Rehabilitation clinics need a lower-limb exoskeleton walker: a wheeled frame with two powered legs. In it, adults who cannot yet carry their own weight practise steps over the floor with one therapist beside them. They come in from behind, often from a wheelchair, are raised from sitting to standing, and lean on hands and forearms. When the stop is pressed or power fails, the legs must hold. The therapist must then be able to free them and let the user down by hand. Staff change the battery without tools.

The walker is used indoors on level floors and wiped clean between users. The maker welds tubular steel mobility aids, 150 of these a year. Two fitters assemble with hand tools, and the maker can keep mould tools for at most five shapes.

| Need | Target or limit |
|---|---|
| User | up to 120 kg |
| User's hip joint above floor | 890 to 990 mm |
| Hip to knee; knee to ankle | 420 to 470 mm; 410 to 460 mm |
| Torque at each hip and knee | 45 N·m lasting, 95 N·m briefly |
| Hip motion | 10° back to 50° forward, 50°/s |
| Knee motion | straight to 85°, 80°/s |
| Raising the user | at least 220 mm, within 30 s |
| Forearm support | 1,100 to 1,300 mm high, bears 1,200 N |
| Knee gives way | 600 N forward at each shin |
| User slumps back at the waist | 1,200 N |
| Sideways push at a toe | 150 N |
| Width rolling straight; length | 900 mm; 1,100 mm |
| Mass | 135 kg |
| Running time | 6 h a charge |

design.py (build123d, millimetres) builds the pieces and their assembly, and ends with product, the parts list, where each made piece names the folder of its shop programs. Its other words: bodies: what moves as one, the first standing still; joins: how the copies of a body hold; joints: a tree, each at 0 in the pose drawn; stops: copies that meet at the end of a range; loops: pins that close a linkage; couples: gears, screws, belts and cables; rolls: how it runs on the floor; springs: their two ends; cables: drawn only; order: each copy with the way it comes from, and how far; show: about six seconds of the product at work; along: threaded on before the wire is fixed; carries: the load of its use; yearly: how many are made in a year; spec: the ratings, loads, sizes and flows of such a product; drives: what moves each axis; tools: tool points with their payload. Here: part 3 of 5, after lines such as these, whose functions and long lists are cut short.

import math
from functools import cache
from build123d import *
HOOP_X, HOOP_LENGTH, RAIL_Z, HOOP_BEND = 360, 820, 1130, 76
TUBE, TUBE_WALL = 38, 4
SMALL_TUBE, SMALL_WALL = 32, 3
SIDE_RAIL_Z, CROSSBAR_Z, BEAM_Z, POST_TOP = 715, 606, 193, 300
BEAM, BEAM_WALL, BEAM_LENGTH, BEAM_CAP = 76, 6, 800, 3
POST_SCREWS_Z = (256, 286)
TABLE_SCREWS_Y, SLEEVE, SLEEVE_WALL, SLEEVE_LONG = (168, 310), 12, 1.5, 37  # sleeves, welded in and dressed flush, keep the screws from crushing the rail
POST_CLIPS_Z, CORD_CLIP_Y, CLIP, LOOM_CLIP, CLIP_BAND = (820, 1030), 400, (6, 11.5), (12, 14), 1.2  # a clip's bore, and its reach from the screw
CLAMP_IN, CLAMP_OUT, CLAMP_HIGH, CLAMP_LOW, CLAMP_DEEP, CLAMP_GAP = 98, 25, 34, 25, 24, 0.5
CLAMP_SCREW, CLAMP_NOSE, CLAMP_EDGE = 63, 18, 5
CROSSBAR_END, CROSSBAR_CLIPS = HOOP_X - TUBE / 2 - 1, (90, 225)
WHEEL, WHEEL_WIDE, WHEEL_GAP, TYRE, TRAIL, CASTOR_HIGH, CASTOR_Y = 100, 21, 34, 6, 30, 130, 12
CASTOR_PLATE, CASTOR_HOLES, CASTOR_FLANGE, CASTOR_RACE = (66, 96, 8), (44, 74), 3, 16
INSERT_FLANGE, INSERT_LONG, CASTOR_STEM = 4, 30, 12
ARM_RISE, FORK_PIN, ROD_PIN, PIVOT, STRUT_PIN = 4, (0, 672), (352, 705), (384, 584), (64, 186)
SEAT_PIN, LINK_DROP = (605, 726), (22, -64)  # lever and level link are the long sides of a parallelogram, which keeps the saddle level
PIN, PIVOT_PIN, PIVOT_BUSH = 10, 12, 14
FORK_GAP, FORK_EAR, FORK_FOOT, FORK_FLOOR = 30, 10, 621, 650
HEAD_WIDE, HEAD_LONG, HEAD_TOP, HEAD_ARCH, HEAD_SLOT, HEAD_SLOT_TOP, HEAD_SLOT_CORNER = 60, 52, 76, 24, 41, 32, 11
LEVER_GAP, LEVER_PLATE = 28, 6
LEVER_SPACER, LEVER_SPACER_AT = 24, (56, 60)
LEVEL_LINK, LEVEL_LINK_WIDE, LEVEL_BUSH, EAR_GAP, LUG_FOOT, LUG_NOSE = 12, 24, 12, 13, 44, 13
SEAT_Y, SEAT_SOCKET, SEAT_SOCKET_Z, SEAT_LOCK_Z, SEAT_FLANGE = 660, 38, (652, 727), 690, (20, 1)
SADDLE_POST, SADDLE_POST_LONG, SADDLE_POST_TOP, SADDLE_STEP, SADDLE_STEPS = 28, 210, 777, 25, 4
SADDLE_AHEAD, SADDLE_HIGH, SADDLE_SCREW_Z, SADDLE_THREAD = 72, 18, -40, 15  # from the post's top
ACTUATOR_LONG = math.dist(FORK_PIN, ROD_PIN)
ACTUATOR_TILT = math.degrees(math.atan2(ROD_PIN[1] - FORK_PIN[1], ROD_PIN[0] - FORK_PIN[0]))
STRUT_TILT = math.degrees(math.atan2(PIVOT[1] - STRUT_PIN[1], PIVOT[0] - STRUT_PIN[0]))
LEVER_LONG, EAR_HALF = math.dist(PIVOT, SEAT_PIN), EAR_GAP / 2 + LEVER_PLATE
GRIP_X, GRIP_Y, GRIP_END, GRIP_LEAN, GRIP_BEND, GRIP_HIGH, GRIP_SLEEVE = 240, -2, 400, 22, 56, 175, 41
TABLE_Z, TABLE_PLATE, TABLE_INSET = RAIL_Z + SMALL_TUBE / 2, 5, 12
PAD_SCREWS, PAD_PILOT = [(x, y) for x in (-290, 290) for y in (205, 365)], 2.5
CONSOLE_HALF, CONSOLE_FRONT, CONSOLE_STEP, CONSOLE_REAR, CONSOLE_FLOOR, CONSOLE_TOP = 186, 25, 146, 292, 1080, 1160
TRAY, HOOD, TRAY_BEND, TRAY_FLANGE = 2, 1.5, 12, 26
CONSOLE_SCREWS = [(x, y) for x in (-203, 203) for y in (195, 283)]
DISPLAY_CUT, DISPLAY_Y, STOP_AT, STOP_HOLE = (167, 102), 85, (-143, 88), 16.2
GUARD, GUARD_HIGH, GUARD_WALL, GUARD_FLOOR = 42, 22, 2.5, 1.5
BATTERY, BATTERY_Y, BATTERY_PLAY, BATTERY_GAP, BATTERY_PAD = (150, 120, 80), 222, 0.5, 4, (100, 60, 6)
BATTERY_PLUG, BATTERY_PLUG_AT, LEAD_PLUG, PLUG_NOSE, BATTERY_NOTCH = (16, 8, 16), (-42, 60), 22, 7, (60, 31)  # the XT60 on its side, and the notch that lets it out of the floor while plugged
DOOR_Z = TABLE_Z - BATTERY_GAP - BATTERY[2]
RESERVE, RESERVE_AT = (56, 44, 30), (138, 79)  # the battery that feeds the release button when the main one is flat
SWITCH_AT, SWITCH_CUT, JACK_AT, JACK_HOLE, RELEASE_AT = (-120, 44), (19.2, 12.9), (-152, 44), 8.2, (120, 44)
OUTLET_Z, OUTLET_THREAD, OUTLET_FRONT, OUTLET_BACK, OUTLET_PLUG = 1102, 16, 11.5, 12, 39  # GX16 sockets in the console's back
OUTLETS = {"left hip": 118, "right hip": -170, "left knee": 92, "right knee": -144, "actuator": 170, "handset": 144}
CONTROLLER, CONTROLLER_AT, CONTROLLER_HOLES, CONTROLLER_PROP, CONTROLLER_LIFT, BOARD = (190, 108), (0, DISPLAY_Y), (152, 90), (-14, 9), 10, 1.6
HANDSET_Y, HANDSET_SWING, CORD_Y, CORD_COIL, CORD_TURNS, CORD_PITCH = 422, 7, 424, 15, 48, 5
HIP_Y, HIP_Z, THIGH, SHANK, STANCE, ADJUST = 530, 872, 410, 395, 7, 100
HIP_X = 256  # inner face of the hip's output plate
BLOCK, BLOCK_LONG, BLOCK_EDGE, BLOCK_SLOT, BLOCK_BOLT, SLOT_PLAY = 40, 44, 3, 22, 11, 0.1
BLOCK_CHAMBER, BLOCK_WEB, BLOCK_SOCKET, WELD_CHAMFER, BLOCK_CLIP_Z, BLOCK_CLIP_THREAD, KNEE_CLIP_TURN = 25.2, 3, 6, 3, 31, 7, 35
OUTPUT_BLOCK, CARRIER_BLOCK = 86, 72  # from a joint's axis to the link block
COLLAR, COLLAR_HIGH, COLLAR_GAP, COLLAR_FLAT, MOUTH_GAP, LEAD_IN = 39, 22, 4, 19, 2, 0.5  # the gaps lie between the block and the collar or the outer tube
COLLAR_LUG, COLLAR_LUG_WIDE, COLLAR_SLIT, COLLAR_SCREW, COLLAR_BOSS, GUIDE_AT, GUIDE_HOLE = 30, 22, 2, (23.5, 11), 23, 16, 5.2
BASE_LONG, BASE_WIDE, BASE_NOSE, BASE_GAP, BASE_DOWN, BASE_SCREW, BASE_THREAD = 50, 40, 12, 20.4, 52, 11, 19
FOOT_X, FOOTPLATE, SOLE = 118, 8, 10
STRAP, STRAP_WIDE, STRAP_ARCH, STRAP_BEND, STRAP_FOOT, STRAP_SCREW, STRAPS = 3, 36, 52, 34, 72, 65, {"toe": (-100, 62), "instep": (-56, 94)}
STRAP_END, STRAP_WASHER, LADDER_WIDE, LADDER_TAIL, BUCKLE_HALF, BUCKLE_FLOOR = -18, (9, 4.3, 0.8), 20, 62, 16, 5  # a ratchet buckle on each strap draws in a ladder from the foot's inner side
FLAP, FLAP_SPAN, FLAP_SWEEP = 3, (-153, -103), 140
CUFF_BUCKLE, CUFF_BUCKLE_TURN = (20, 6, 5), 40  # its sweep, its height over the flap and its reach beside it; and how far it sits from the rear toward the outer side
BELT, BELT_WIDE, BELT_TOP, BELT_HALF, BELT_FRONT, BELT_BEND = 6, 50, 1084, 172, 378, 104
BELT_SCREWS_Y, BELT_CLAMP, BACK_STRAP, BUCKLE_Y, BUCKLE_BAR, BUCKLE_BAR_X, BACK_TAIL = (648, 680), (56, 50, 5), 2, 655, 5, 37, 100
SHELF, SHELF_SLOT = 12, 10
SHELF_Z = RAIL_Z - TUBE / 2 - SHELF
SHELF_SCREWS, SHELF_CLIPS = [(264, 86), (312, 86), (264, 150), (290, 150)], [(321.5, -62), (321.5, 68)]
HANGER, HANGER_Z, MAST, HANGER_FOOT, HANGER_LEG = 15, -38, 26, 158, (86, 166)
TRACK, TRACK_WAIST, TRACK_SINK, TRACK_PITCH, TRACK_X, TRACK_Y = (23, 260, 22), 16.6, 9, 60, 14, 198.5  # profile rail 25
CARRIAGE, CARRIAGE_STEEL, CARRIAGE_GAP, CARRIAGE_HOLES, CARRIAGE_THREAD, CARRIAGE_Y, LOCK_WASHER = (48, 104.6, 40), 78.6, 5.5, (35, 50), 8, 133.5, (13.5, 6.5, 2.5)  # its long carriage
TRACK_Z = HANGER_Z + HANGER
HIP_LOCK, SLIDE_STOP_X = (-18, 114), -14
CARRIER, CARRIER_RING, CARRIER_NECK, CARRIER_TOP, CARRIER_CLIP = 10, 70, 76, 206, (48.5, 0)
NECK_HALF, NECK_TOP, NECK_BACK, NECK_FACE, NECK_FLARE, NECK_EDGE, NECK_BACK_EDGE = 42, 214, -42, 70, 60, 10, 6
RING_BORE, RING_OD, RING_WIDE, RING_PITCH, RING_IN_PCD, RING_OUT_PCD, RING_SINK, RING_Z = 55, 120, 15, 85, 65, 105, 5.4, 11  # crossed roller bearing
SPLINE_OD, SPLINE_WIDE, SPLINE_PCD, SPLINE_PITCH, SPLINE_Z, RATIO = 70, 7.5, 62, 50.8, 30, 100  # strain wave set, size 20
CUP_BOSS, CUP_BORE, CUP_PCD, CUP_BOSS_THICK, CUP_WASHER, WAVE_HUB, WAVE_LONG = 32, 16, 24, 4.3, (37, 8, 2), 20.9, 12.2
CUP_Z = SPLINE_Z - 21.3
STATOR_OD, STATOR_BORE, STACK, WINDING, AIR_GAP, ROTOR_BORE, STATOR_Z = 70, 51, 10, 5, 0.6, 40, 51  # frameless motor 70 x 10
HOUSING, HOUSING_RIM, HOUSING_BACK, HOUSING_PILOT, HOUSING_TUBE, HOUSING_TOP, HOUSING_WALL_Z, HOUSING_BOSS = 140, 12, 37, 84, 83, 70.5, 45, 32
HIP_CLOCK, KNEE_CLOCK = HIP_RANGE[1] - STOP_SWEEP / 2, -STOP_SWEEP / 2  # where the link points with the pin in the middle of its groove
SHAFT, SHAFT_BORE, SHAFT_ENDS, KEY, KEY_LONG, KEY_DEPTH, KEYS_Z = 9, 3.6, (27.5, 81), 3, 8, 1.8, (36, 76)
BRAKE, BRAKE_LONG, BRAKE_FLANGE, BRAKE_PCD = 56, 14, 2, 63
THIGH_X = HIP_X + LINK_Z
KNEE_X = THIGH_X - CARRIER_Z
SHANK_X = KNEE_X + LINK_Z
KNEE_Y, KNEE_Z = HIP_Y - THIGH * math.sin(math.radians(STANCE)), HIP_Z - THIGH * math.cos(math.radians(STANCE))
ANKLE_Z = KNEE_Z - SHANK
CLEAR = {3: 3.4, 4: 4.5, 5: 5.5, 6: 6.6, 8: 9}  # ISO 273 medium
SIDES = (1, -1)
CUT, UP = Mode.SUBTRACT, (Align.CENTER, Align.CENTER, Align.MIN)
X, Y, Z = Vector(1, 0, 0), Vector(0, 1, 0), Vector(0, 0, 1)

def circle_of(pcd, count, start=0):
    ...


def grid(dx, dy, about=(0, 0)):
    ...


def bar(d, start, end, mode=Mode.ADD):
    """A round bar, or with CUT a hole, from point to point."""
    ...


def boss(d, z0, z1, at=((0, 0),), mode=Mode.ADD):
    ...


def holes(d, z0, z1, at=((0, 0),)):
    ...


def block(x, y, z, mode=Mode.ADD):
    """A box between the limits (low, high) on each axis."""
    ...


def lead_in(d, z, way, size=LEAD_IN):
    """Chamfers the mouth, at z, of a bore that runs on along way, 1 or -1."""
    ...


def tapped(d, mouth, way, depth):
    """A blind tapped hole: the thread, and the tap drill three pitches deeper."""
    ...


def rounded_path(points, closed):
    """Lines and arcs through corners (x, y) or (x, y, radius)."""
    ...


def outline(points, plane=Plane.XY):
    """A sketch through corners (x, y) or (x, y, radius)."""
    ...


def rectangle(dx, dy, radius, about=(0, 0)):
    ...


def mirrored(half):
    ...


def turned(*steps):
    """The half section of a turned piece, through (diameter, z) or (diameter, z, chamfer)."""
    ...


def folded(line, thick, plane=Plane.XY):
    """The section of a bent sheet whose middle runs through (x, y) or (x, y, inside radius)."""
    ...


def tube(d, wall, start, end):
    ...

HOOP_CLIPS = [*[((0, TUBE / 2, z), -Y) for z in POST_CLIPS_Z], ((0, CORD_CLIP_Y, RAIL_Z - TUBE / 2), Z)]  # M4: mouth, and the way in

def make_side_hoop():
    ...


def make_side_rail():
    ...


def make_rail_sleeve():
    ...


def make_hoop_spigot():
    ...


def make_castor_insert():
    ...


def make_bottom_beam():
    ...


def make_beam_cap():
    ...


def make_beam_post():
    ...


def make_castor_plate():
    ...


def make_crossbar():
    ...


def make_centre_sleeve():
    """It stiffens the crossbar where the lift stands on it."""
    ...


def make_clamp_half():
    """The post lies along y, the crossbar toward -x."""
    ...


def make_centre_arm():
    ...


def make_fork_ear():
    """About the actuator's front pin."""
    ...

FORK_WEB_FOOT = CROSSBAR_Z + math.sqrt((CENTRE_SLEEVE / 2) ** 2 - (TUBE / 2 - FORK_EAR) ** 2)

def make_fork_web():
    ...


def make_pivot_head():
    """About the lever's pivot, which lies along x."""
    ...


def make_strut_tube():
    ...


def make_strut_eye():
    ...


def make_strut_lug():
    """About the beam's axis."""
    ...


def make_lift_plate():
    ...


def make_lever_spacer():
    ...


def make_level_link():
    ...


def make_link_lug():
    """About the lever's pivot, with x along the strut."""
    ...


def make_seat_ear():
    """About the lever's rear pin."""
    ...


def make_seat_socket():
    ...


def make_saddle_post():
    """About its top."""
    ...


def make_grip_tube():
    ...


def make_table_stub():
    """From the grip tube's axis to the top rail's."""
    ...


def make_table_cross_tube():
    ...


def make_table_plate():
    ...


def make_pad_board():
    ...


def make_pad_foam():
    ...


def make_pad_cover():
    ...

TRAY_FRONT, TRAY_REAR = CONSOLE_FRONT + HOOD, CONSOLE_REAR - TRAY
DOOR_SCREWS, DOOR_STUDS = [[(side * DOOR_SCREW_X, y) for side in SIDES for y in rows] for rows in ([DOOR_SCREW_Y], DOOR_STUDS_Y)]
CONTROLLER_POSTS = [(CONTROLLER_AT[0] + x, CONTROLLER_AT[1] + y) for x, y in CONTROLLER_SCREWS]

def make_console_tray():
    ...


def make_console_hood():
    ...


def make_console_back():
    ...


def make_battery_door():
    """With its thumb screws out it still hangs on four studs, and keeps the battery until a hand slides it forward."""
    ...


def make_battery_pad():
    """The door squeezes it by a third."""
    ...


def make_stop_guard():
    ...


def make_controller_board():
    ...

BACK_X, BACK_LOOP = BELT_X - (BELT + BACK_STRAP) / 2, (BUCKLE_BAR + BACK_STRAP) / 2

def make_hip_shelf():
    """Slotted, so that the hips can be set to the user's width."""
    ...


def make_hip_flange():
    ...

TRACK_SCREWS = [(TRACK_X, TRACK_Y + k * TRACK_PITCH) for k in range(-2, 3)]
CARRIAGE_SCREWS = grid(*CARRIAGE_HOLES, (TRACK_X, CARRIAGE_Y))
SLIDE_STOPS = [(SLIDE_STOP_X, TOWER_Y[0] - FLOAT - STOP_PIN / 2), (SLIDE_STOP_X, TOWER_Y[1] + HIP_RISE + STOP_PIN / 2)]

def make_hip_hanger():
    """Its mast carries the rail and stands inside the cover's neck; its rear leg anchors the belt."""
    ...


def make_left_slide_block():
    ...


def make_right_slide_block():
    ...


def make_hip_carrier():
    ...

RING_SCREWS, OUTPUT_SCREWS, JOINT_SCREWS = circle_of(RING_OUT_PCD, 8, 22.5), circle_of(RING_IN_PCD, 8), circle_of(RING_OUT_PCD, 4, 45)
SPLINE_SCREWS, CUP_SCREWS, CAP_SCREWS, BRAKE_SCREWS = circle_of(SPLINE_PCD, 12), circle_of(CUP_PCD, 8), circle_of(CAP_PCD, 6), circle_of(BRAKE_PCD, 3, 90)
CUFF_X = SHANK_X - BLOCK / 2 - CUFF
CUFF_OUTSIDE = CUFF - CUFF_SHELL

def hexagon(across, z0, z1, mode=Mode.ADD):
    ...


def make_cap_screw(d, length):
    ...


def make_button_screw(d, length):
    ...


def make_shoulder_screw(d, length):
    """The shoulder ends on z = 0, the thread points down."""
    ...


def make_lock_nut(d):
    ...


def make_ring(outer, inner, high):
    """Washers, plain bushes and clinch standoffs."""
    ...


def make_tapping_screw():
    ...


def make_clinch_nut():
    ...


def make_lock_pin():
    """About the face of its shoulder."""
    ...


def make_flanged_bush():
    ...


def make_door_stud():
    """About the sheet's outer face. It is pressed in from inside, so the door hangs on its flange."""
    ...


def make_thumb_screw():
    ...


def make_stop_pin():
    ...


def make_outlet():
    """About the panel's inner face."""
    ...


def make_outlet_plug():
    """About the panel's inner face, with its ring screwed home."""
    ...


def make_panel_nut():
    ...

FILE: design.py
# ---------------------------------------------------------------- bought units of the joint
def make_ring_outer():
    pitch, v = RING_PITCH + 0.5, 4.2
    with BuildPart() as ring:
        revolve(turned((pitch, 0), (RING_OD, 0, 0.75), (RING_OD, RING_WIDE, 0.75), (pitch, RING_WIDE), (pitch, RING_WIDE / 2 + v), (pitch + 2 * v, RING_WIDE / 2), (pitch, RING_WIDE / 2 - v)), Axis.Z)
        holes(CLEAR[5], 0, RING_WIDE, RING_SCREWS)
        holes(9.5, 0, RING_SINK, RING_SCREWS)
    return ring.part


def make_ring_inner():
    pitch, v = RING_PITCH - 0.5, 4.2
    with BuildPart() as ring:
        revolve(turned((RING_BORE, 0, 0.75), (pitch, 0), (pitch, RING_WIDE / 2 - v), (RING_PITCH, RING_WIDE / 2 - v), (RING_PITCH + 2 * v, RING_WIDE / 2), (RING_PITCH, RING_WIDE / 2 + v),
                       (pitch, RING_WIDE / 2 + v), (pitch, RING_WIDE), (RING_BORE, RING_WIDE, 0.75)), Axis.Z)
        holes(5, 0, RING_WIDE, OUTPUT_SCREWS)
    return ring.part


def make_circular_spline():
    with BuildPart() as ring:
        revolve(turned((SPLINE_PITCH + 0.1, 0), (SPLINE_OD, 0, 0.7), (SPLINE_OD, SPLINE_WIDE, 0.7), (SPLINE_PITCH + 0.1, SPLINE_WIDE)), Axis.Z)
        holes(3.5, 0, SPLINE_WIDE, SPLINE_SCREWS)
    return ring.part


def make_flexspline():
    d, low = SPLINE_PITCH - 0.4, CUP_Z - SPLINE_Z
    with BuildPart() as cup:
        revolve(turned((CUP_BORE, low), (CUP_BOSS, low), (CUP_BOSS, low + 0.3), (d - 0.6, low + 0.3, 2.1), (d - 0.6, -0.6), (d, 0), (d, SPLINE_WIDE), (d - 1.8, SPLINE_WIDE), (d - 1.8, low + 0.9, 1.8),
                       (CUP_BOSS, low + 0.9), (CUP_BOSS, low + CUP_BOSS_THICK), (CUP_BORE, low + CUP_BOSS_THICK)), Axis.Z)
        holes(CLEAR[5], low, 0, CUP_SCREWS)
    return cup.part


def keyed_bore(z0, z1):
    holes(SHAFT, z0, z1)
    block((-KEY / 2, KEY / 2), (0, SHAFT / 2 + 1.4), (z0, z1), CUT)


def make_wave_generator():
    high = SPLINE_WIDE - 0.3
    with BuildPart() as plug:
        revolve(turned((0, 0), (48.3, 0), (48.3, high), (44.5, high), (44.5, 3.8), (38.8, 3.8), (38.8, high), (WAVE_HUB, high), (WAVE_HUB, WAVE_LONG), (0, WAVE_LONG)), Axis.Z)
        keyed_bore(0, WAVE_LONG)
        lead_in(SHAFT, WAVE_LONG, -1, 0.4)
    return plug.part


def make_motor_stator():
    with BuildPart() as stack:
        revolve(turned((STATOR_BORE, 0), (STATOR_OD, 0, 0.4), (STATOR_OD, STACK, 0.4), (STATOR_BORE, STACK)), Axis.Z)
        with PolarLocations(STATOR_BORE / 2, 18):
            Box(2.4, 1.2, STACK, align=UP, mode=CUT)
    return stack.part


def make_motor_winding():
    """The coil heads on one end of the stack."""
    with BuildPart() as coils:
        revolve(turned((STATOR_BORE + 2.6, 0), (STATOR_OD - 4, 0), (STATOR_OD - 4, WINDING, 1.5), (STATOR_BORE + 2.6, WINDING, 1.5)), Axis.Z)
        with Locations((0, 0, WINDING / 4)):
            with PolarLocations(30, 18):
                Box(9, 1, WINDING, align=UP, mode=CUT)
    return coils.part


def make_hall_board():
    with BuildPart() as board:
        revolve(turned((STATOR_BORE + 0.8, 0), (64, 0), (64, 1.2), (STATOR_BORE + 0.8, 1.2)), Axis.Z, -180)
    return board.part


def make_motor_rotor():
    outer = STATOR_BORE - 2 * AIR_GAP
    with BuildPart() as rotor:
        revolve(turned((ROTOR_BORE, -2, 0.4), (outer, -2), (outer, STACK + 2), (ROTOR_BORE, STACK + 2, 0.4)), Axis.Z)
        with Locations((0, 0, STACK / 2)):
            with PolarLocations(outer / 2, 20):
                Box(5.4, 0.5, STACK + 4, mode=CUT)
    return rotor.part


def make_brake_body():
    with BuildPart() as body:
        revolve(turned((16, 0), (BRAKE_PCD + 7, 0), (BRAKE_PCD + 7, BRAKE_FLANGE), (BRAKE, BRAKE_FLANGE), (BRAKE, BRAKE_LONG, 0.5), (16, BRAKE_LONG), (16, 4.1), (46, 4.1), (46, BRAKE_FLANGE), (16, BRAKE_FLANGE)), Axis.Z)
        holes(CLEAR[3], 0, BRAKE_FLANGE, BRAKE_SCREWS)
    return body.part


def make_brake_disc():
    with BuildPart() as disc:
        boss(14.5, 0.5, 7.5)
        boss(44, BRAKE_FLANGE + 0.05, 4.05)
        keyed_bore(0, BRAKE_LONG)
    return disc.part


# ---------------------------------------------------------------- other bought units
def track_section(play):
    """Across the rail, with a ball track in each flank."""
    wide, waist, high = TRACK[0] / 2 + play, TRACK_WAIST / 2 + play, TRACK[2] + play
    return outline(mirrored([(wide, 0), (wide, 7 + play), (waist, 10 + play), (waist, 14 - play), (wide, 17 - play), (wide, high)]), Plane.XZ)


def make_hip_rail():
    screws = [(0, y - TRACK_Y) for _, y in TRACK_SCREWS]
    with BuildPart() as rail:
        extrude(track_section(0), TRACK[1] / 2, both=True)
        holes(7, 0, TRACK[2], screws)
        holes(11, TRACK[2] - TRACK_SINK, TRACK[2], screws)
    return rail.part


def make_hip_carriage():
    wide, long, high = CARRIAGE
    with BuildPart() as carriage:
        block((-wide / 2, wide / 2), (-CARRIAGE_STEEL / 2, CARRIAGE_STEEL / 2), (CARRIAGE_GAP, high))
        block((0.5 - wide / 2, wide / 2 - 0.5), (-long / 2, long / 2), (CARRIAGE_GAP, high - 1))
        extrude(track_section(0.03), long, both=True, mode=CUT)
        for x, y in grid(*CARRIAGE_HOLES):
            tapped(6, (x, y, high), -Z, CARRIAGE_THREAD)
    return carriage.part


def ladder(high):
    """It comes up from its screw on the foot's inner side, and runs out through the buckle. Its teeth are left out"""
    level = high + STRAP + BUCKLE_FLOOR
    line = [(-STRAP_FOOT, STRAP / 2), (-STRAP_ARCH - STRAP / 2, STRAP / 2, STRAP), (-STRAP_ARCH - STRAP / 2, level, STRAP_BEND), (LADDER_TAIL, level)]
    with BuildPart() as band:
        extrude(folded(line, STRAP, Plane.XZ), LADDER_WIDE / 2, both=True)
        holes(CLEAR[4], 0, STRAP, [(-STRAP_SCREW, 0)])
    return band.part


def make_toe_ladder():
    return ladder(STRAPS["toe"][1])


def make_instep_ladder():
    return ladder(STRAPS["instep"][1])


BUCKLE_PINS, BUCKLE_WIDE = [(-9, 12.5), (9, 12.5)], 27  # those of the lever and the pawl


def make_strap_buckle():
    side = [(-BUCKLE_HALF, 0), (BUCKLE_HALF, 0), (BUCKLE_HALF, 16, 3), (BUCKLE_HALF + 12, 18, 1), (BUCKLE_HALF + 12, 21, 1), (0, 20, 20), (-BUCKLE_HALF, 17, 4)]
    with BuildPart() as buckle:
        extrude(outline(side, Plane.XZ), BUCKLE_WIDE / 2, both=True)
        block((-BUCKLE_HALF, BUCKLE_HALF), (-LADDER_WIDE / 2 - 0.3, LADDER_WIDE / 2 + 0.3), (BUCKLE_FLOOR, BUCKLE_FLOOR + STRAP), CUT)
        holes(4, 0, BUCKLE_FLOOR)
        for x, z in BUCKLE_PINS:
            bar(3, (x, -BUCKLE_WIDE, z), (x, BUCKLE_WIDE, z), CUT)
    return buckle.part


def make_buckle_pin():
    half = BUCKLE_WIDE / 2
    with BuildPart() as pin:
        revolve(turned((0, -half - 1), (6, -half - 1, 0.5), (6, -half), (3, -half), (3, half), (6, half), (6, half + 1, 0.5), (0, half + 1)), Axis.Z)
    return pin.part


def make_cuff_buckle():
    """About the cuff's axis, at its rear. It is sewn to the cuff and bridges the flap."""
    (sweep, high, edge), (low, top), play = CUFF_BUCKLE, FLAP_SPAN, 0.5
    seat, over = 2 * CUFF_OUTSIDE, 2 * (CUFF_OUTSIDE + FLAP)
    section = turned((seat, low - edge), (over + 2 * high, low - edge, 1.5), (over + 2 * high, top + edge, 1.5), (seat, top + edge),
                     (seat, top + play), (over, top + play), (over, low - play), (seat, low - play))
    with BuildPart() as buckle:
        revolve(section.rotate(Axis.Z, 90 - sweep / 2), Axis.Z, sweep)
    return buckle.part


def make_belt_buckle():
    edge, window = BELT_WIDE / 2 + 6, BELT_WIDE / 2 + 0.5
    with BuildPart() as half:
        extrude(outline([(0, -edge), (BUCKLE_BAR_X + 6, -edge, 5), (BUCKLE_BAR_X + 6, edge, 5), (0, edge)], Plane.XZ), 4, both=True)
        block((BUCKLE_BAR_X - 8, BUCKLE_BAR_X + 6), (-4, 4), (-window, window), CUT)
        boss(BUCKLE_BAR, -window, window, [(BUCKLE_BAR_X, 0)])
    return half.part


AXLE_Z = WHEEL / 2 - CASTOR_HIGH


def castor_race(top):
    revolve(outline([(0, top), (24, top, 1), (26, -CASTOR_RACE, 2), (8, -CASTOR_RACE), (8, -40), (0, -40)], Plane.XZ), Axis.Z)


def make_castor_plate_mount():
    with BuildPart() as mount:
        extrude(outline(rectangle(CASTOR_PLATE[0] - 6, CASTOR_PLATE[1] - 6, 6)), -CASTOR_FLANGE)
        castor_race(-1)
        holes(CLEAR[6], -CASTOR_FLANGE, 0, grid(*CASTOR_HOLES))
    return mount.part


def make_castor_stem_mount():
    with BuildPart() as mount:
        castor_race(0)
        boss(CASTOR_STEM, 0, 25)
    return mount.part


def make_castor_body():
    top = -CASTOR_RACE - 0.05
    with BuildPart() as body:
        revolve(outline([(0, top), (24, top, 1), (23, -60, 60), (12, -112, 6), (0, -112)], Plane.XZ), Axis.Z)
        extrude(outline([(0, top - 2), (30, top - 6, 20), (TRAIL + 46, -52, 30), (TRAIL + 46, -118, 40), (0, -118, 8)], Plane.YZ), WHEEL_GAP / 2 - 1, both=True)
        for side in SIDES:
            bar(WHEEL + 3, (side * (WHEEL_GAP / 2 - 0.05), TRAIL, AXLE_Z), (side * WHEEL, TRAIL, AXLE_Z), CUT)
        bar(10.1, (-WHEEL, TRAIL, AXLE_Z), (WHEEL, TRAIL, AXLE_Z), CUT)
        holes(16.1, -41, 0)
    return body.part


def make_castor_pedal():
    with BuildPart() as pedal:
        extrude(outline([(38, -34), (40, -11, 5), (60, -8, 8), (72, -22, 6), (70, -54)], Plane.YZ), 7, both=True)
        add(make_castor_body(), mode=CUT)
    return pedal.part


def make_castor_wheels():
    """Both wheel centres on their axle, which lies along z."""
    inner, outer, rim = WHEEL_GAP / 2, WHEEL_GAP / 2 + WHEEL_WIDE, WHEEL / 2 - TYRE
    half = [(0, outer + 2), (rim - 12, outer + 2, 80), (rim, outer, 1), (rim, inner), (5, inner)]
    with BuildPart() as wheels:
        revolve(outline([*half, *[(p[0], -p[1], *p[2:]) for p in reversed(half)]], Plane.XZ), Axis.Z)
    return wheels.part


def make_castor_tyre():
    with BuildPart() as tyre:
        revolve(outline([(WHEEL / 2 - TYRE, 0), (WHEEL / 2, 0, 4), (WHEEL / 2, WHEEL_WIDE - 1, 4), (WHEEL / 2 - TYRE, WHEEL_WIDE - 1)], Plane.XZ), Axis.Z)
    return tyre.part


GEARBOX, ACTUATOR_MOTOR, ACTUATOR_TUBE_END, ACTUATOR_ROD = (30, 98), (58, 26), 296, 25  # along the actuator from its rear pin


def make_actuator_clevis():
    with BuildPart() as clevis:
        extrude(outline([(-15, -15, 15), (GEARBOX[0], -15), (GEARBOX[0], 15), (-15, 15, 15)], Plane.YZ), FORK_GAP / 2 - 0.25, both=True)
        block((-4, 4), (-16, 14), (-16, 16), CUT)
        extrude(outline(rectangle(50, 50, 5, (0, 2)), Plane.XZ.offset(-GEARBOX[0])), 5)
        bar(PIN + 0.2, (-20, 0, 0), (20, 0, 0), CUT)
        for x, z in grid(39, 39, (0, 2)):  # heads of its four screws
            bar(7, (x, GEARBOX[0] - 5, z), (x, GEARBOX[0] - 7, z))
    return clevis.part


def make_actuator_gearbox():
    y, z = ACTUATOR_MOTOR
    with BuildPart() as gearbox:
        extrude(outline([(GEARBOX[0], -23, 2), (GEARBOX[1], -23, 6), (GEARBOX[1], z + 26, 20), (GEARBOX[0], z + 26, 22)], Plane.YZ), 25, both=True)
        bar(66, (25, y, z), (31, y, z))
        can = [(31, 0), (31, 31), (32, 31), (32, 32), (117, 32), (117, 31), (118, 31), (118, 32), (124, 32, 3), (124, 0)]  # with the seams at its flange and end cap
        revolve(outline(can).moved(Pos(0, y, z)), Axis((0, y, z), X))
    return gearbox.part


def actuator_section(grow, y):
    """The outer tube: round, with a channel on top for the limit switches."""
    with BuildSketch(Plane.XZ.offset(-y)) as section:
        Circle(21 + grow)
        add(outline(rectangle(20 + 2 * grow, 30 + 2 * grow, 4, (0, 19))))
        Circle(ACTUATOR_ROD / 2 + 0.1, mode=CUT)
    return section.sketch


def make_actuator_tube():
    with BuildPart() as outer:
        extrude(actuator_section(0, GEARBOX[1]), ACTUATOR_TUBE_END - GEARBOX[1], dir=Y)
    return outer.part


def make_actuator_nose():
    with BuildPart() as nose:
        extrude(actuator_section(1, ACTUATOR_TUBE_END), 5, dir=Y)
    return nose.part


def make_actuator_rod():
    with BuildPart() as rod:
        bar(ACTUATOR_ROD, (0, GEARBOX[1], 0), (0, ACTUATOR_LONG - 10, 0))
        extrude(outline(rectangle(46, 28, 13, (ACTUATOR_LONG - 8, 0)), Plane.YZ), LEVER_GAP / 2 - 0.25, both=True)
        bar(32, (0, ACTUATOR_TUBE_END + 9, 0), (0, ACTUATOR_TUBE_END + 23, 0))  # turned by hand, this ring lets the load down without power
        bar(PIN + 0.2, (-20, ACTUATOR_LONG, 0), (20, ACTUATOR_LONG, 0), CUT)
    return rod.part


SADDLE_ROWS = [(-100, 22, 16), (-90, 42, 32), (-65, 48, 38), (-25, 58, 42), (20, 100, 46), (60, 138, 48), (85, 124, 40), (100, 60, 16)]  # along, wide, high
SADDLE_SOCKET, SADDLE_FOOT = 44, SEAT_SOCKET_Z[1] - SADDLE_POST_TOP


def make_saddle():
    """About the top of its post."""
    seat = Pos(0, -SADDLE_AHEAD, SADDLE_HIGH - max(high for _, _, high in SADDLE_ROWS) / 2)
    with BuildPart() as saddle:
        loft([seat * (Plane.XZ.offset(-y) * Face(Wire([Edge.make_ellipse(wide / 2, high / 2)]))) for y, wide, high in SADDLE_ROWS])
        boss(SADDLE_SOCKET, SADDLE_FOOT, 2)
        holes(SADDLE_POST + 0.1, SADDLE_FOOT, 0)
        bar(CLEAR[8], (0, 0, SADDLE_SCREW_Z), (SADDLE_SOCKET, 0, SADDLE_SCREW_Z), CUT)
    return saddle.part


def make_grip_sleeve():
    r, bore, long = GRIP_SLEEVE / 2, SMALL_TUBE / 2 - 0.5, GRIP_HIGH - GRIP_BEND
    with BuildPart() as sleeve:
        revolve(outline([(bore, 0), (r - 1, 0, 2), (r + 1.5, long / 2, 400), (r - 1, long, 2), (bore, long)], Plane.XZ), Axis.Z)
    return sleeve.part


def make_tube_plug():
    bore = SMALL_TUBE / 2 - SMALL_WALL
    ribs = [p for z in (-13, -9, -5) for p in ((bore - 2, z), (bore + 0.02, z), (bore + 0.02, z + 0.8), (bore - 2, z + 0.8))]
    with BuildPart() as plug:
        revolve(outline([(0, 5.6), (bore - 3.2, 5.6), (bore - 3.2, -14), (bore - 2, -14), *ribs, (bore - 2, 0), (SMALL_TUBE / 2, 0), (SMALL_TUBE / 2, 7, 5), (0, 7)], Plane.XZ), Axis.Z)
    return plug.part


def plug_nose(plane):
    return outline(rectangle(BATTERY_PLUG[1] - 1.6, BATTERY_PLUG[2] - 1.6, 2), plane)


def make_battery():
    with BuildPart() as battery:
        extrude(outline(rectangle(*BATTERY[:2], 6)), BATTERY[2])
        with Locations((-(BATTERY[0] + BATTERY_PLUG[0]) / 2, *BATTERY_PLUG_AT)):
            Box(*BATTERY_PLUG)
        extrude(plug_nose(Plane((-BATTERY[0] / 2 - BATTERY_PLUG[0], *BATTERY_PLUG_AT), x_dir=Y, z_dir=X)), PLUG_NOSE, mode=CUT)
    return battery.part


def make_reserve_battery():
    with BuildPart() as reserve:
        extrude(outline(rectangle(*RESERVE[:2], 3)), RESERVE[2])
    return reserve.part


def make_battery_plug():
    """About the mouth of the battery's socket, with the hood over its solder cups."""
    _, thick, wide = BATTERY_PLUG
    with BuildPart() as plug:
        extrude(outline(rectangle(thick, wide, 2), Plane.YZ), -LEAD_PLUG)
        extrude(plug_nose(Plane.YZ), PLUG_NOSE)
    return plug.part


def make_display():
    with BuildPart() as display:
        extrude(outline(rectangle(DISPLAY_CUT[0] + 10, DISPLAY_CUT[1] + 10, 5)), 2)
        extrude(outline(rectangle(DISPLAY_CUT[0] - 1, DISPLAY_CUT[1] - 1, 3)), -16)
        extrude(outline(rectangle(154, 86, 1), Plane.XY.offset(2)), -0.5, mode=CUT)
    return display.part


def make_stop_body():
    with BuildPart() as body:
        revolve(turned((0, 0), (13.4, 0), (13.4, 5), (20, 5, 0.7), (20, 0), (16, 0), (16, -9.5), (0, -9.5)), Axis.Z)
    return body.part


def make_stop_contacts():
    with BuildPart() as contacts:
        extrude(outline(rectangle(20, 20, 2), Plane.XY.offset(-9.5)), -6)
        with Locations((0, 0, -28)):
            with GridLocations(8.8, 0, 2, 1):
                Box(8.5, 17.8, 12.5, align=UP)
        with Locations((0, 0, -34)):
            with GridLocations(8.8, 13.3, 2, 2):
                Box(2.8, 0.5, 6, align=UP)
    return contacts.part


def make_stop_nut():
    with BuildPart() as nut:
        tube(20, 2, (0, 0, -6), (0, 0, -2))
        holes(2, -6, -2, circle_of(20, 12))
    return nut.part


def make_stop_head():
    with BuildPart() as head:
        revolve(outline([(0, 4.2), (6.56, 4.2), (6.56, 13), (15, 13, 1.5), (15, 27, 7), (0, 27)], Plane.XZ), Axis.Z)
    return head.part


def make_rocker_switch():
    with BuildPart() as switch:
        block((-10.5, 10.5), (-7.5, 7.5), (0, 2))
        block((-9.5, 9.5), (-6.35, 6.35), (-11, 0))
        block((-3.9, 3.9), (-2.4, 2.4), (-17.1, -11))
        extrude(outline([(-8.3, 2), (8.3, 2), (8.3, 5.1), (-8.3, 3.1)], Plane.XZ), 5, both=True)
    return switch.part


def make_release_button():
    with BuildPart() as button:
        revolve(turned((0, -26), (14, -26), (14, -15), (OUTLET_THREAD, -15), (OUTLET_THREAD, 0), (18, 0), (18, 2, 0.8), (12, 2), (12, 1.6), (0, 1.6)), Axis.Z)
        block((-4, 4), (-1.4, 1.4), (-33, -26))
    return button.part


def make_charge_socket():
    with BuildPart() as jack:
        revolve(turned((0, -13), (6.5, -13), (6.5, -8), (8, -8), (8, 0), (10, 0), (10, 2), (5.7, 2), (5.7, -7), (0, -7)), Axis.Z)
    return jack.part


def make_socket_nut():
    with BuildPart() as nut:
        hexagon(13, 0, 4)
        holes(8, 0, 4)
    return nut.part


HANDSET, HANDSET_TOP, HANDSET_RELIEF = (18, 44, 140), 48, 38


def make_handset():
    """About the rail's axis, clipped over it by its hook."""
    face = TUBE / 2 + 1 + HANDSET[0]
    with BuildPart() as handset:
        extrude(outline(rectangle(*HANDSET[1:], 16, (0, HANDSET_TOP - HANDSET[2] / 2)), Plane.YZ.offset(TUBE / 2 + 1)), HANDSET[0])
        fillet(handset.faces().sort_by(Axis.X)[-1].edges(), 6)
        hook = outline([(TUBE / 2, -12), (TUBE / 2 + 3, -12), (TUBE / 2 + 3, 12), (TUBE / 2, 12)]).rotate(Axis.Y, 30)
        revolve(hook, Axis((0, 0, 0), -Y), 220)
        for z in (14, -10):
            bar(9, (face - 1, 0, z), (face, 0, z), CUT)
        with Locations((face - HANDSET[0] / 2, 0, HANDSET_TOP - HANDSET[2] - HANDSET_RELIEF)):  # the cord's strain relief
            Cone(2.5, 4, HANDSET_RELIEF, align=UP)
    return handset.part


def make_handset_key():
    with BuildPart() as key:
        revolve(turned((0, 0), (8.6, 0), (8.6, 2, 0.6), (0, 2)), Axis.Z)
    return key.part

CORD_LEAD, CORD_TOP = CORD_Y - CORD_CLIP_Y + 8, -16


def make_coiled_cord():
    """About the elbow behind its clip."""
    r, lead = CORD_COIL / 2, CLIP[0] / 2
    turns = [p for k in range(CORD_TURNS) for p in ((r - 2.5, CORD_TOP - k * CORD_PITCH), (r, CORD_TOP - 1.5 - k * CORD_PITCH), (r, CORD_TOP - 3.5 - k * CORD_PITCH))]
    low = CORD_TOP - CORD_TURNS * CORD_PITCH
    with BuildPart() as cord:
        revolve(outline([(0, CORD_TOP), *turns, (r - 2.5, low), (0, low)], Plane.XZ), Axis.Z)
        sweep(Plane.XZ.offset(CORD_LEAD) * Face(Wire.make_circle(lead)), Plane.YZ * rounded_path([(-CORD_LEAD, 0), (0, 0, 12), (0, CORD_TOP)], False))
    return cord.part


# ---------------------------------------------------------------- places
def frame(origin, z, x=None):
    return Plane(origin, x_dir=x, z_dir=z).location


def spot(place, *point):
    return (place * Pos(*point)).position


def heading(place, *way):
    return (spot(place, *way) - place.position).normalized()


def rearward(swing):
    return Y.rotate(Axis.X, -swing)


def downward(swing):
    return (-Z).rotate(Axis.X, -swing)


def joint(side, x, y, z, swing):
    """On a joint's axis: z outward, y up a link that is swung so far forward."""
    return frame((side * x, y, z), X * side, rearward(swing) * side)


def at_hip(side, swing):
    return joint(side, HIP_X, HIP_Y, HIP_Z, swing)


def at_knee(side, swing):
    return joint(side, KNEE_X, KNEE_Y, KNEE_Z, swing)


def on_thigh(side, reach):
    return Vector(side * THIGH_X, HIP_Y, HIP_Z) + downward(STANCE) * reach


def on_shank(side, reach):
    return Vector(side * SHANK_X, KNEE_Y, KNEE_Z - reach)


def turned_over(side, thick):
    """A flat piece serves the right side upside down."""
    return Pos() if side > 0 else Pos(0, 0, thick) * Rot(0, 180, 0)


def upright(x, y, z):
    """A plate that stands across x: its own x to the rear, its y up."""
    return frame((x, y, z), X, Y)


def screwed(places, at, z, flip=False):
    return [place * Pos(x, y, z) * Rot(180 * flip, 0, 0) for place in places for x, y in at]


def on_hips(at, z, flip=False):
    """Places (rearward, up) on both hips."""
    return [place for s in SIDES for place in screwed([at_hip(s, 0)], [(s * x, y) for x, y in at], z, flip)]


HIPS, KNEES = [at_hip(s, 0) for s in SIDES], [at_knee(s, STANCE) for s in SIDES]
HOUSINGS = [at_hip(s, HIP_CLOCK) for s in SIDES] + [at_knee(s, STANCE + KNEE_CLOCK) for s in SIDES]
OUTPUTS = [at_hip(s, STANCE) for s in SIDES] + [at_knee(s, 0) for s in SIDES]
HIP_BLOCKS = [frame(on_thigh(s, OUTPUT_BLOCK), downward(STANCE), rearward(STANCE)) for s in SIDES]
KNEE_BLOCKS = [frame(on_thigh(s, THIGH - CARRIER_BLOCK), -downward(STANCE), rearward(STANCE)) for s in SIDES] + [frame(on_shank(s, OUTPUT_BLOCK), -Z, Y) for s in SIDES]
SLIDES = [place * Pos(0, 0, BLOCK_LONG) * Rot(0, 0, -90) for place in KNEE_BLOCKS]  # on the blocks' ends, y to the rear
COLLARS = [place * Pos(0, 0, BLOCK_LONG + COLLAR_GAP) for place in KNEE_BLOCKS]
PINCHES = [frame(spot(place, COLLAR_SCREW[0], 0, COLLAR_SCREW[1]), X * s, heading(place, 0, 0, 1)) for place, s in zip(COLLARS, SIDES * 2)]  # in the collars' slits, z outward
MOUTHS = [place * Pos(0, 0, MOUTH_GAP) for place in SLIDES]
LINK_BOLTS = ([frame(on_thigh(s, r) + X * (s * BLOCK / 2), X * s) for r in (OUTPUT_BLOCK + BLOCK_BOLT, THIGH - CARRIER_BLOCK - BLOCK_BOLT) for s in SIDES]
              + [frame(on_shank(s, OUTPUT_BLOCK + BLOCK_BOLT) - X * (s * BLOCK / 2), -X * s) for s in SIDES])
ANKLES = [frame(on_shank(s, SHANK), Z, X * s) for s in SIDES]
ANKLE_PINS = [ankle * frame((-BASE_WIDE / 2, 0, 0), X) for ankle in ANKLES]
FEET = [Pos(s * FOOT_X, KNEE_Y, ANKLE_Z - BASE_DOWN) for s in SIDES]
TOE_STRAPS, INSTEP_STRAPS = [[foot * frame((0, y, 0), Z, X * s) for s, foot in zip(SIDES, FEET)] for y, _ in STRAPS.values()]
BUCKLES = [pair[k] * Pos(0, 0, high + STRAP / 2) for k in (0, 1) for pair, (_, high) in zip((TOE_STRAPS, INSTEP_STRAPS), STRAPS.values())]
CUFFS = [Pos(s * CUFF_X, KNEE_Y, KNEE_Z) for s in SIDES]
FRONT_CASTORS, REAR_CASTORS = [[Pos(s * HOOP_X, y, CASTOR_HIGH) for s in SIDES] for y in (CASTOR_Y, HOOP_LENGTH)]
AXLE = frame((0, TRAIL, AXLE_Z), X)
TYRES = [AXLE * Rot(turn, 0, 0) * Pos(0, 0, WHEEL_GAP / 2) for turn in (0, 180)]
GRIPS = [Pos(s * GRIP_X, 0, RAIL_Z) * Rot(0, -s * GRIP_LEAN, 0) for s in SIDES]
ACTUATOR = Pos(0, *FORK_PIN) * Rot(ACTUATOR_TILT, 0, 0)
STRUT_WAY = Vector(0, PIVOT[0] - STRUT_PIN[0], PIVOT[1] - STRUT_PIN[1]).normalized()
SADDLE, SEAT_LOCK = Pos(0, SEAT_Y, SADDLE_POST_TOP), frame((SEAT_SOCKET / 2, SEAT_Y, SEAT_LOCK_Z), X)
LEVER_HALF, FORK_HALF = LEVER_GAP / 2 + LEVER_PLATE, FORK_GAP / 2 + FORK_EAR
LINK_ENDS = [(y + LINK_DROP[0], z + LINK_DROP[1]) for y, z in (PIVOT, SEAT_PIN)]
LIFT_PINS = [frame((-half, *at), X) for half, at in ((HEAD_WIDE / 2, PIVOT), (LEVER_HALF, STRUT_PIN), (LEVER_HALF, SEAT_PIN), (FORK_HALF, FORK_PIN), (LEVER_HALF, ROD_PIN),
                                                     (EAR_HALF, LINK_ENDS[0]), (EAR_HALF, LINK_ENDS[1]))]
CLAMP_BOLTS = [(s * x, CLAMP_DEEP, CROSSBAR_Z) for s in SIDES for x in (HOOP_X, HOOP_X - CLAMP_SCREW)]
PAD = Pos(0, 0, TABLE_Z + TABLE_PLATE)
STOP = Pos(*STOP_AT, CONSOLE_TOP + GUARD_FLOOR)
CONTROLLER_Z = CONSOLE_FLOOR + CONTROLLER_LIFT
HANDSET_PLACE = Pos(HOOP_X, HANDSET_Y, RAIL_Z) * Rot(0, -HANDSET_SWING, 0)
SHELF_BOLTS = [(s * x, HIP_Y + y, SHELF_Z + SHELF) for s in SIDES for x, y in SHELF_SCREWS]
SHELVES = [Pos(0, HIP_Y, SHELF_Z) * turned_over(s, SHELF) for s in SIDES]
HANGERS, CARRIERS = [[hip * Pos(0, 0, z) * turned_over(s, thick) for s, hip in zip(SIDES, HIPS)] for z, thick in ((HANGER_Z, HANGER), (HOUSING_BACK, CARRIER))]
HIP_LOCKS = on_hips([HIP_LOCK], NECK_BACK - 0.3, True)
BELT_Z, BELT_CLAMP_X = BELT_TOP - BELT_WIDE / 2, BACK_X - BACK_STRAP / 2
CLIPS = ([place * Rot(0, 0, 90 - 90 * s) for s, place in zip(SIDES, on_hips([CARRIER_CLIP], HOUSING_BACK + CARRIER))]
         + [place * frame((BLOCK / 2, 0, BLOCK_CLIP_Z), X, (Y * s).rotate(Axis.X, -s * KNEE_CLIP_TURN)) for s, place in zip(SIDES, KNEE_BLOCKS)]
         + [frame((x, 0, CROSSBAR_Z - TUBE / 2), -Z, Y) for x in CROSSBAR_CLIPS]
         + [frame(Vector(mouth) + X * HOOP_X, -way, X * s) for (mouth, way), s in zip(HOOP_CLIPS, (-1, -1, 1))])
LOOM_CLIPS = ([place * frame((BLOCK / 2, 0, BLOCK_CLIP_Z), X, -Y * s) for s, place in zip(SIDES, HIP_BLOCKS)]
              + [frame((s * x, HIP_Y + y, SHELF_Z + SHELF), Z, X * s) for s in SIDES for x, y in SHELF_CLIPS])
CORD = Pos(HOOP_X + CLIP[1], CORD_Y, RAIL_Z - TUBE / 2 - CLIP[0] / 2 - CLIP_BAND)
RAIL_SCREWS = [frame((s * (HOOP_X + TUBE / 2), y, RAIL_Z), X * s) for s in SIDES for y in TABLE_SCREWS_Y]
OUTLET_SEATS = [frame((x, TRAY_REAR, OUTLET_Z), Y, X) for x in OUTLETS.values()]
XT60 = Pos(-BATTERY[0] / 2 - BATTERY_PLUG[0], BATTERY_Y + BATTERY_PLUG_AT[0], DOOR_Z + BATTERY_PLUG_AT[1])


def copies(places, piece):
    return [place * piece for place in places]


def stacked(places, z, piece):
    return [place * Pos(0, 0, z) * piece for place in places]


if __name__ == "__main__":
    assembly = Compound(children=[
        Pos(0, 0, BEAM_Z) * make_bottom_beam(),  # Bottom beam-1
        *copies([frame((s * (BEAM_LENGTH / 2 - BEAM_CAP), 0, BEAM_Z), X * s) for s in SIDES], make_beam_cap()),  # Beam cap
        *copies([frame((s * HOOP_X, 0, 0), Z, X * s) for s in SIDES], make_beam_post()),  # Beam post
        *copies(FRONT_CASTORS, make_castor_plate()),  # Castor plate
        *copies([upright(x, 0, BEAM_Z) for x in (LEVER_GAP / 2, -LEVER_HALF)], make_strut_lug()),  # Strut lug
        *copies([Pos(s * HOOP_X, 0, 0) for s in SIDES], make_side_hoop()),  # Side hoop
        *copies([Pos(s * HOOP_X, 0, SIDE_RAIL_Z) for s in SIDES], make_side_rail()),  # Side rail
        *copies(RAIL_SCREWS, make_rail_sleeve()),  # Rail sleeve
        *copies([Pos(s * HOOP_X, 0, POST_TOP) for s in SIDES], make_hoop_spigot()),  # Hoop spigot
        *copies(REAR_CASTORS, make_castor_insert()),  # Castor insert
        *copies(SHELVES, make_hip_shelf()),  # Hip shelf
        *copies([frame((s * (HOOP_X - TUBE / 2), 0, z), -X * s) for s in SIDES for z in POST_SCREWS_Z], make_button_screw(8, 25)),  # Post screw
        *copies(FRONT_CASTORS, make_castor_plate_mount()),  # Front castor mount
        *copies(FRONT_CASTORS, make_castor_body()),  # Front castor body
        *copies([c * Pos(-8, 0, 0) for c in FRONT_CASTORS], make_castor_pedal()),  # Red pedal
        *copies([c * Pos(8, 0, 0) for c in FRONT_CASTORS], make_castor_pedal()),  # Green pedal
        *copies([c * AXLE for c in FRONT_CASTORS], make_castor_wheels()),  # Front castor wheels
        *copies([c * tyre for c in FRONT_CASTORS for tyre in TYRES], make_castor_tyre()),  # Front castor tyre
        *copies(screwed(FRONT_CASTORS, grid(*CASTOR_HOLES), -CASTOR_FLANGE, True), make_button_screw(6, 10)),  # Castor screw
        *copies(REAR_CASTORS, make_castor_stem_mount()),  # Rear castor mount
        *copies(REAR_CASTORS, make_castor_body()),  # Rear castor body
        *copies(REAR_CASTORS, make_castor_pedal()),  # Rear pedal
        *copies([c * AXLE for c in REAR_CASTORS], make_castor_wheels()),  # Rear castor wheels
        *copies([c * tyre for c in REAR_CASTORS for tyre in TYRES], make_castor_tyre()),  # Rear castor tyre
        Pos(0, 0, CROSSBAR_Z) * make_crossbar(),  # Crossbar-1
        frame((0, 0, CROSSBAR_Z), X, Y) * make_centre_sleeve(),  # Centre sleeve-1
        Pos(0, 0, CROSSBAR_Z) * Rot(ARM_RISE, 0, 0) * make_centre_arm(),  # Centre arm-1
        *copies([upright(x, *FORK_PIN) for x in (FORK_GAP / 2, -FORK_HALF)], make_fork_ear()),  # Fork ear
        frame((0, FORK_EAR - TUBE / 2, FORK_WEB_FOOT), -Y, X) * make_fork_web(),  # Fork web-1
        Pos(0, *PIVOT) * make_pivot_head(),  # Pivot head-1
        *copies([frame((s * HOOP_X, 0, CROSSBAR_Z), Y * way, X * s) for way in (-1, 1) for s in SIDES], make_clamp_half()),  # Clamp half
        *copies([frame((x, -y, z), -Y) for x, y, z in CLAMP_BOLTS], make_button_screw(8, 60)),  # Clamp bolt
        *copies([frame(at, Y) for at in CLAMP_BOLTS], make_lock_nut(8)),  # Clamp nut
        frame((0, *STRUT_PIN), STRUT_WAY, X) * make_strut_tube(),  # Strut tube-1
        *copies([frame((0, *STRUT_PIN), STRUT_WAY, X), frame((0, *PIVOT), -STRUT_WAY, X)], make_strut_eye()),  # Strut eye
        *copies([upright(x, *PIVOT) * Rot(0, 0, STRUT_TILT) for x in (EAR_GAP / 2, -EAR_HALF)], make_link_lug()),  # Link lug
        *copies([upright(x, *PIVOT) for x in (LEVER_GAP / 2, -LEVER_HALF)], make_lift_plate()),  # Lift plate
        *copies([upright(x, *PIVOT) for x in (LEVER_GAP / 2, -LEVER_HALF)], make_ring(PIVOT_BUSH, PIVOT_PIN + 0.04, LEVER_PLATE)),  # Pivot bush
        upright(-LEVER_GAP / 2, *PIVOT) * Pos(*LEVER_SPACER_AT) * make_lever_spacer(),  # Lever spacer-1
        frame((-LEVEL_LINK / 2, *LINK_ENDS[0]), X, Vector(0, *SEAT_PIN) - Vector(0, *PIVOT)) * make_level_link(),  # Level link-1
        *copies([upright(-LEVEL_LINK / 2, *at) for at in LINK_ENDS], make_ring(LEVEL_BUSH, PIN + 0.04, LEVEL_LINK)),  # Level bush
        Pos(0, SEAT_Y, 0) * make_seat_socket(),  # Seat socket-1
        *copies([upright(x, *SEAT_PIN) for x in (EAR_GAP / 2, -EAR_HALF)], make_seat_ear()),  # Seat ear
        *copies([frame((s * EAR_HALF, *SEAT_PIN), X * s) for s in SIDES], make_flanged_bush()),  # Seat bush
        SADDLE * make_saddle_post(),  # Saddle post-1
        SEAT_LOCK * make_lock_pin(),  # Saddle lock pin-1
        SADDLE * make_saddle(),  # Saddle-1
        SADDLE * frame((SADDLE_SOCKET / 2, 0, SADDLE_SCREW_Z), X) * make_button_screw(8, 20),  # Saddle screw-1
        LIFT_PINS[0] * make_shoulder_screw(PIVOT_PIN, HEAD_WIDE),  # Pivot pin-1
        LIFT_PINS[1] * make_shoulder_screw(PIVOT_PIN, 2 * LEVER_HALF),  # Strut pin-1
        LIFT_PINS[2] * make_shoulder_screw(PIVOT_PIN, 2 * LEVER_HALF),  # Seat pin-1
        LIFT_PINS[3] * make_shoulder_screw(PIN, 2 * FORK_HALF),  # Fork pin-1
        LIFT_PINS[4] * make_shoulder_screw(PIN, 2 * LEVER_HALF),  # Rod pin-1
        *copies(LIFT_PINS[5:], make_shoulder_screw(PIN, 2 * EAR_HALF)),  # Level pin
        *copies([pin * Rot(180, 0, 0) for pin in LIFT_PINS[:3]], make_lock_nut(10)),  # Pivot nut
        *copies([pin * Rot(180, 0, 0) for pin in LIFT_PINS[3:]], make_lock_nut(8)),  # Pin nut
        ACTUATOR * make_actuator_clevis(),  # Actuator clevis-1
        ACTUATOR * make_actuator_gearbox(),  # Actuator motor-1
        ACTUATOR * make_actuator_tube(),  # Actuator tube-1
        ACTUATOR * make_actuator_nose(),  # Actuator nose-1
        ACTUATOR * make_actuator_rod(),  # Actuator rod-1
        *copies(GRIPS, make_grip_tube()),  # Grip tube
        *copies([grip * Pos(0, GRIP_Y, GRIP_BEND) for grip in GRIPS], make_grip_sleeve()),  # Grip sleeve
        *copies([grip * end for end in (Pos(0, GRIP_Y, GRIP_HIGH), frame((0, GRIP_END, 0), Y)) for grip in GRIPS], make_tube_plug()),  # Tube plug
        *copies([frame((s * GRIP_X, y, RAIL_Z), Z, X * s) for s in SIDES for y in TABLE_SCREWS_Y], make_table_stub()),  # Table stub
        Pos(0, TABLE_SCREWS_Y[1], RAIL_Z) * make_table_cross_tube(),  # Table cross tube-1
        Pos(0, 0, TABLE_Z) * make_table_plate(),  # Table plate-1
        *copies(RAIL_SCREWS, make_button_screw(8, 60)),  # Rail screw
        PAD * make_pad_board(),  # Pad board-1
        PAD * make_pad_foam(),  # Pad foam-1
        PAD * make_pad_cover(),  # Pad cover-1
        *copies(screwed([Pos()], PAD_SCREWS, TABLE_Z, True), make_tapping_screw()),  # Pad screw
        Pos() * make_console_tray(),  # Console tray-1
        Pos() * make_console_hood(),  # Console hood-1
        frame((0, CONSOLE_REAR, 0), -Y, X) * make_console_back(),  # Console back-1
        *copies(screwed([Pos()], CONSOLE_SCREWS, TABLE_Z - TRAY, True), make_button_screw(5, 8)),  # Console screw
        *copies(screwed([Pos()], DOOR_SCREWS, CONSOLE_FLOOR + TRAY), make_clinch_nut()),  # Door nut
        *copies(screwed([Pos()], DOOR_STUDS, CONSOLE_FLOOR), make_door_stud()),  # Door stud
        Pos() * make_battery_door(),  # Battery door-1
        *copies(screwed([Pos()], DOOR_SCREWS, CONSOLE_FLOOR - TRAY, True), make_thumb_screw()),  # Door thumb screw
        Pos(0, BATTERY_Y, DOOR_Z) * make_battery(),  # Battery-1
        XT60 * make_battery_plug(),  # Battery plug-1
        Pos(*RESERVE_AT, CONSOLE_FLOOR + TRAY) * make_reserve_battery(),  # Reserve battery-1
        Pos(0, BATTERY_Y, TABLE_Z - BATTERY_PAD[2]) * make_battery_pad(),  # Battery pad-1
        *copies(screwed([Pos()], CONTROLLER_POSTS, CONSOLE_FLOOR), make_ring(4.2, 3, CONTROLLER_LIFT)),  # Controller standoff
        Pos(*CONTROLLER_AT, CONTROLLER_Z) * make_controller_board(),  # Controller board-1
        *copies(screwed([Pos()], CONTROLLER_POSTS, CONTROLLER_Z + BOARD), make_button_screw(3, 6)),  # Controller screw
        Pos(0, DISPLAY_Y, CONSOLE_TOP) * make_display(),  # Touch display-1
        Pos(*STOP_AT, CONSOLE_TOP) * Rot(0, 0, 10) * make_stop_guard(),  # Stop guard-1
        STOP * make_stop_body(),  # Emergency stop button-1
        STOP * make_stop_head(),  # Emergency stop head-1
        STOP * Pos(0, 0, 2 - GUARD_FLOOR - HOOD) * make_stop_nut(),  # Emergency stop nut-1
        STOP * make_stop_contacts(),  # Emergency stop contacts-1
        frame((*SWITCH_AT, CONSOLE_FLOOR), -Z, X) * make_rocker_switch(),  # Main switch-1
        frame((*JACK_AT, CONSOLE_FLOOR), -Z) * make_charge_socket(),  # Charge socket-1
        Pos(*JACK_AT, CONSOLE_FLOOR + TRAY) * make_socket_nut(),  # Socket nut-1
        frame((*RELEASE_AT, CONSOLE_FLOOR), -Z, X) * make_release_button(),  # Release button-1
        *copies(OUTLET_SEATS[:4], make_outlet()),  # Joint socket
        OUTLET_SEATS[4] * make_outlet(),  # Actuator socket-1
        OUTLET_SEATS[5] * make_outlet(),  # Handset socket-1
        *copies([*[seat * Pos(0, 0, TRAY) for seat in OUTLET_SEATS], Pos(*RELEASE_AT, CONSOLE_FLOOR + TRAY)], make_panel_nut()),  # Panel nut
        *copies(OUTLET_SEATS[:4], make_outlet_plug()),  # Joint plug
        OUTLET_SEATS[4] * make_outlet_plug(),  # Actuator plug-1
        OUTLET_SEATS[5] * make_outlet_plug(),  # Handset plug-1
        HANDSET_PLACE * make_handset(),  # Handset-1
        *copies([HANDSET_PLACE * frame((TUBE / 2 + HANDSET[0], 0, z), X) for z in (14, -10)], make_handset_key()),  # Handset key
        CORD * make_coiled_cord(),  # Coiled cord-1
        *copies([Pos(0, 0, -SHELF) * shelf for shelf in SHELVES], make_hip_flange()),  # Hip flange
        *copies(HANGERS, make_hip_hanger()),  # Hip hanger
        *copies(on_hips(SLIDE_STOPS, HANGER_Z), make_stop_pin()),  # Slide stop
        *copies(on_hips([(TRACK_X, TRACK_Y)], TRACK_Z), make_hip_rail()),  # Hip rail
        *copies(on_hips([(TRACK_X, CARRIAGE_Y)], TRACK_Z), make_hip_carriage()),  # Hip carriage
        *copies(on_hips(TRACK_SCREWS, TRACK_Z + TRACK[2] - TRACK_SINK), make_cap_screw(6, 25)),  # Hip rail screw
        HIPS[0] * make_left_slide_block(),  # Left slide block-1
        HIPS[1] * make_right_slide_block(),  # Right slide block-1
        *copies(CARRIERS, make_hip_carrier()),  # Hip carrier
        *copies(on_hips(CARRIAGE_SCREWS, HOUSING_BACK + CARRIER), make_ring(*LOCK_WASHER)),  # Carriage washer
        *copies(on_hips(CARRIAGE_SCREWS, HOUSING_BACK + CARRIER + LOCK_WASHER[2]), make_cap_screw(6, 40)),  # Carriage screw
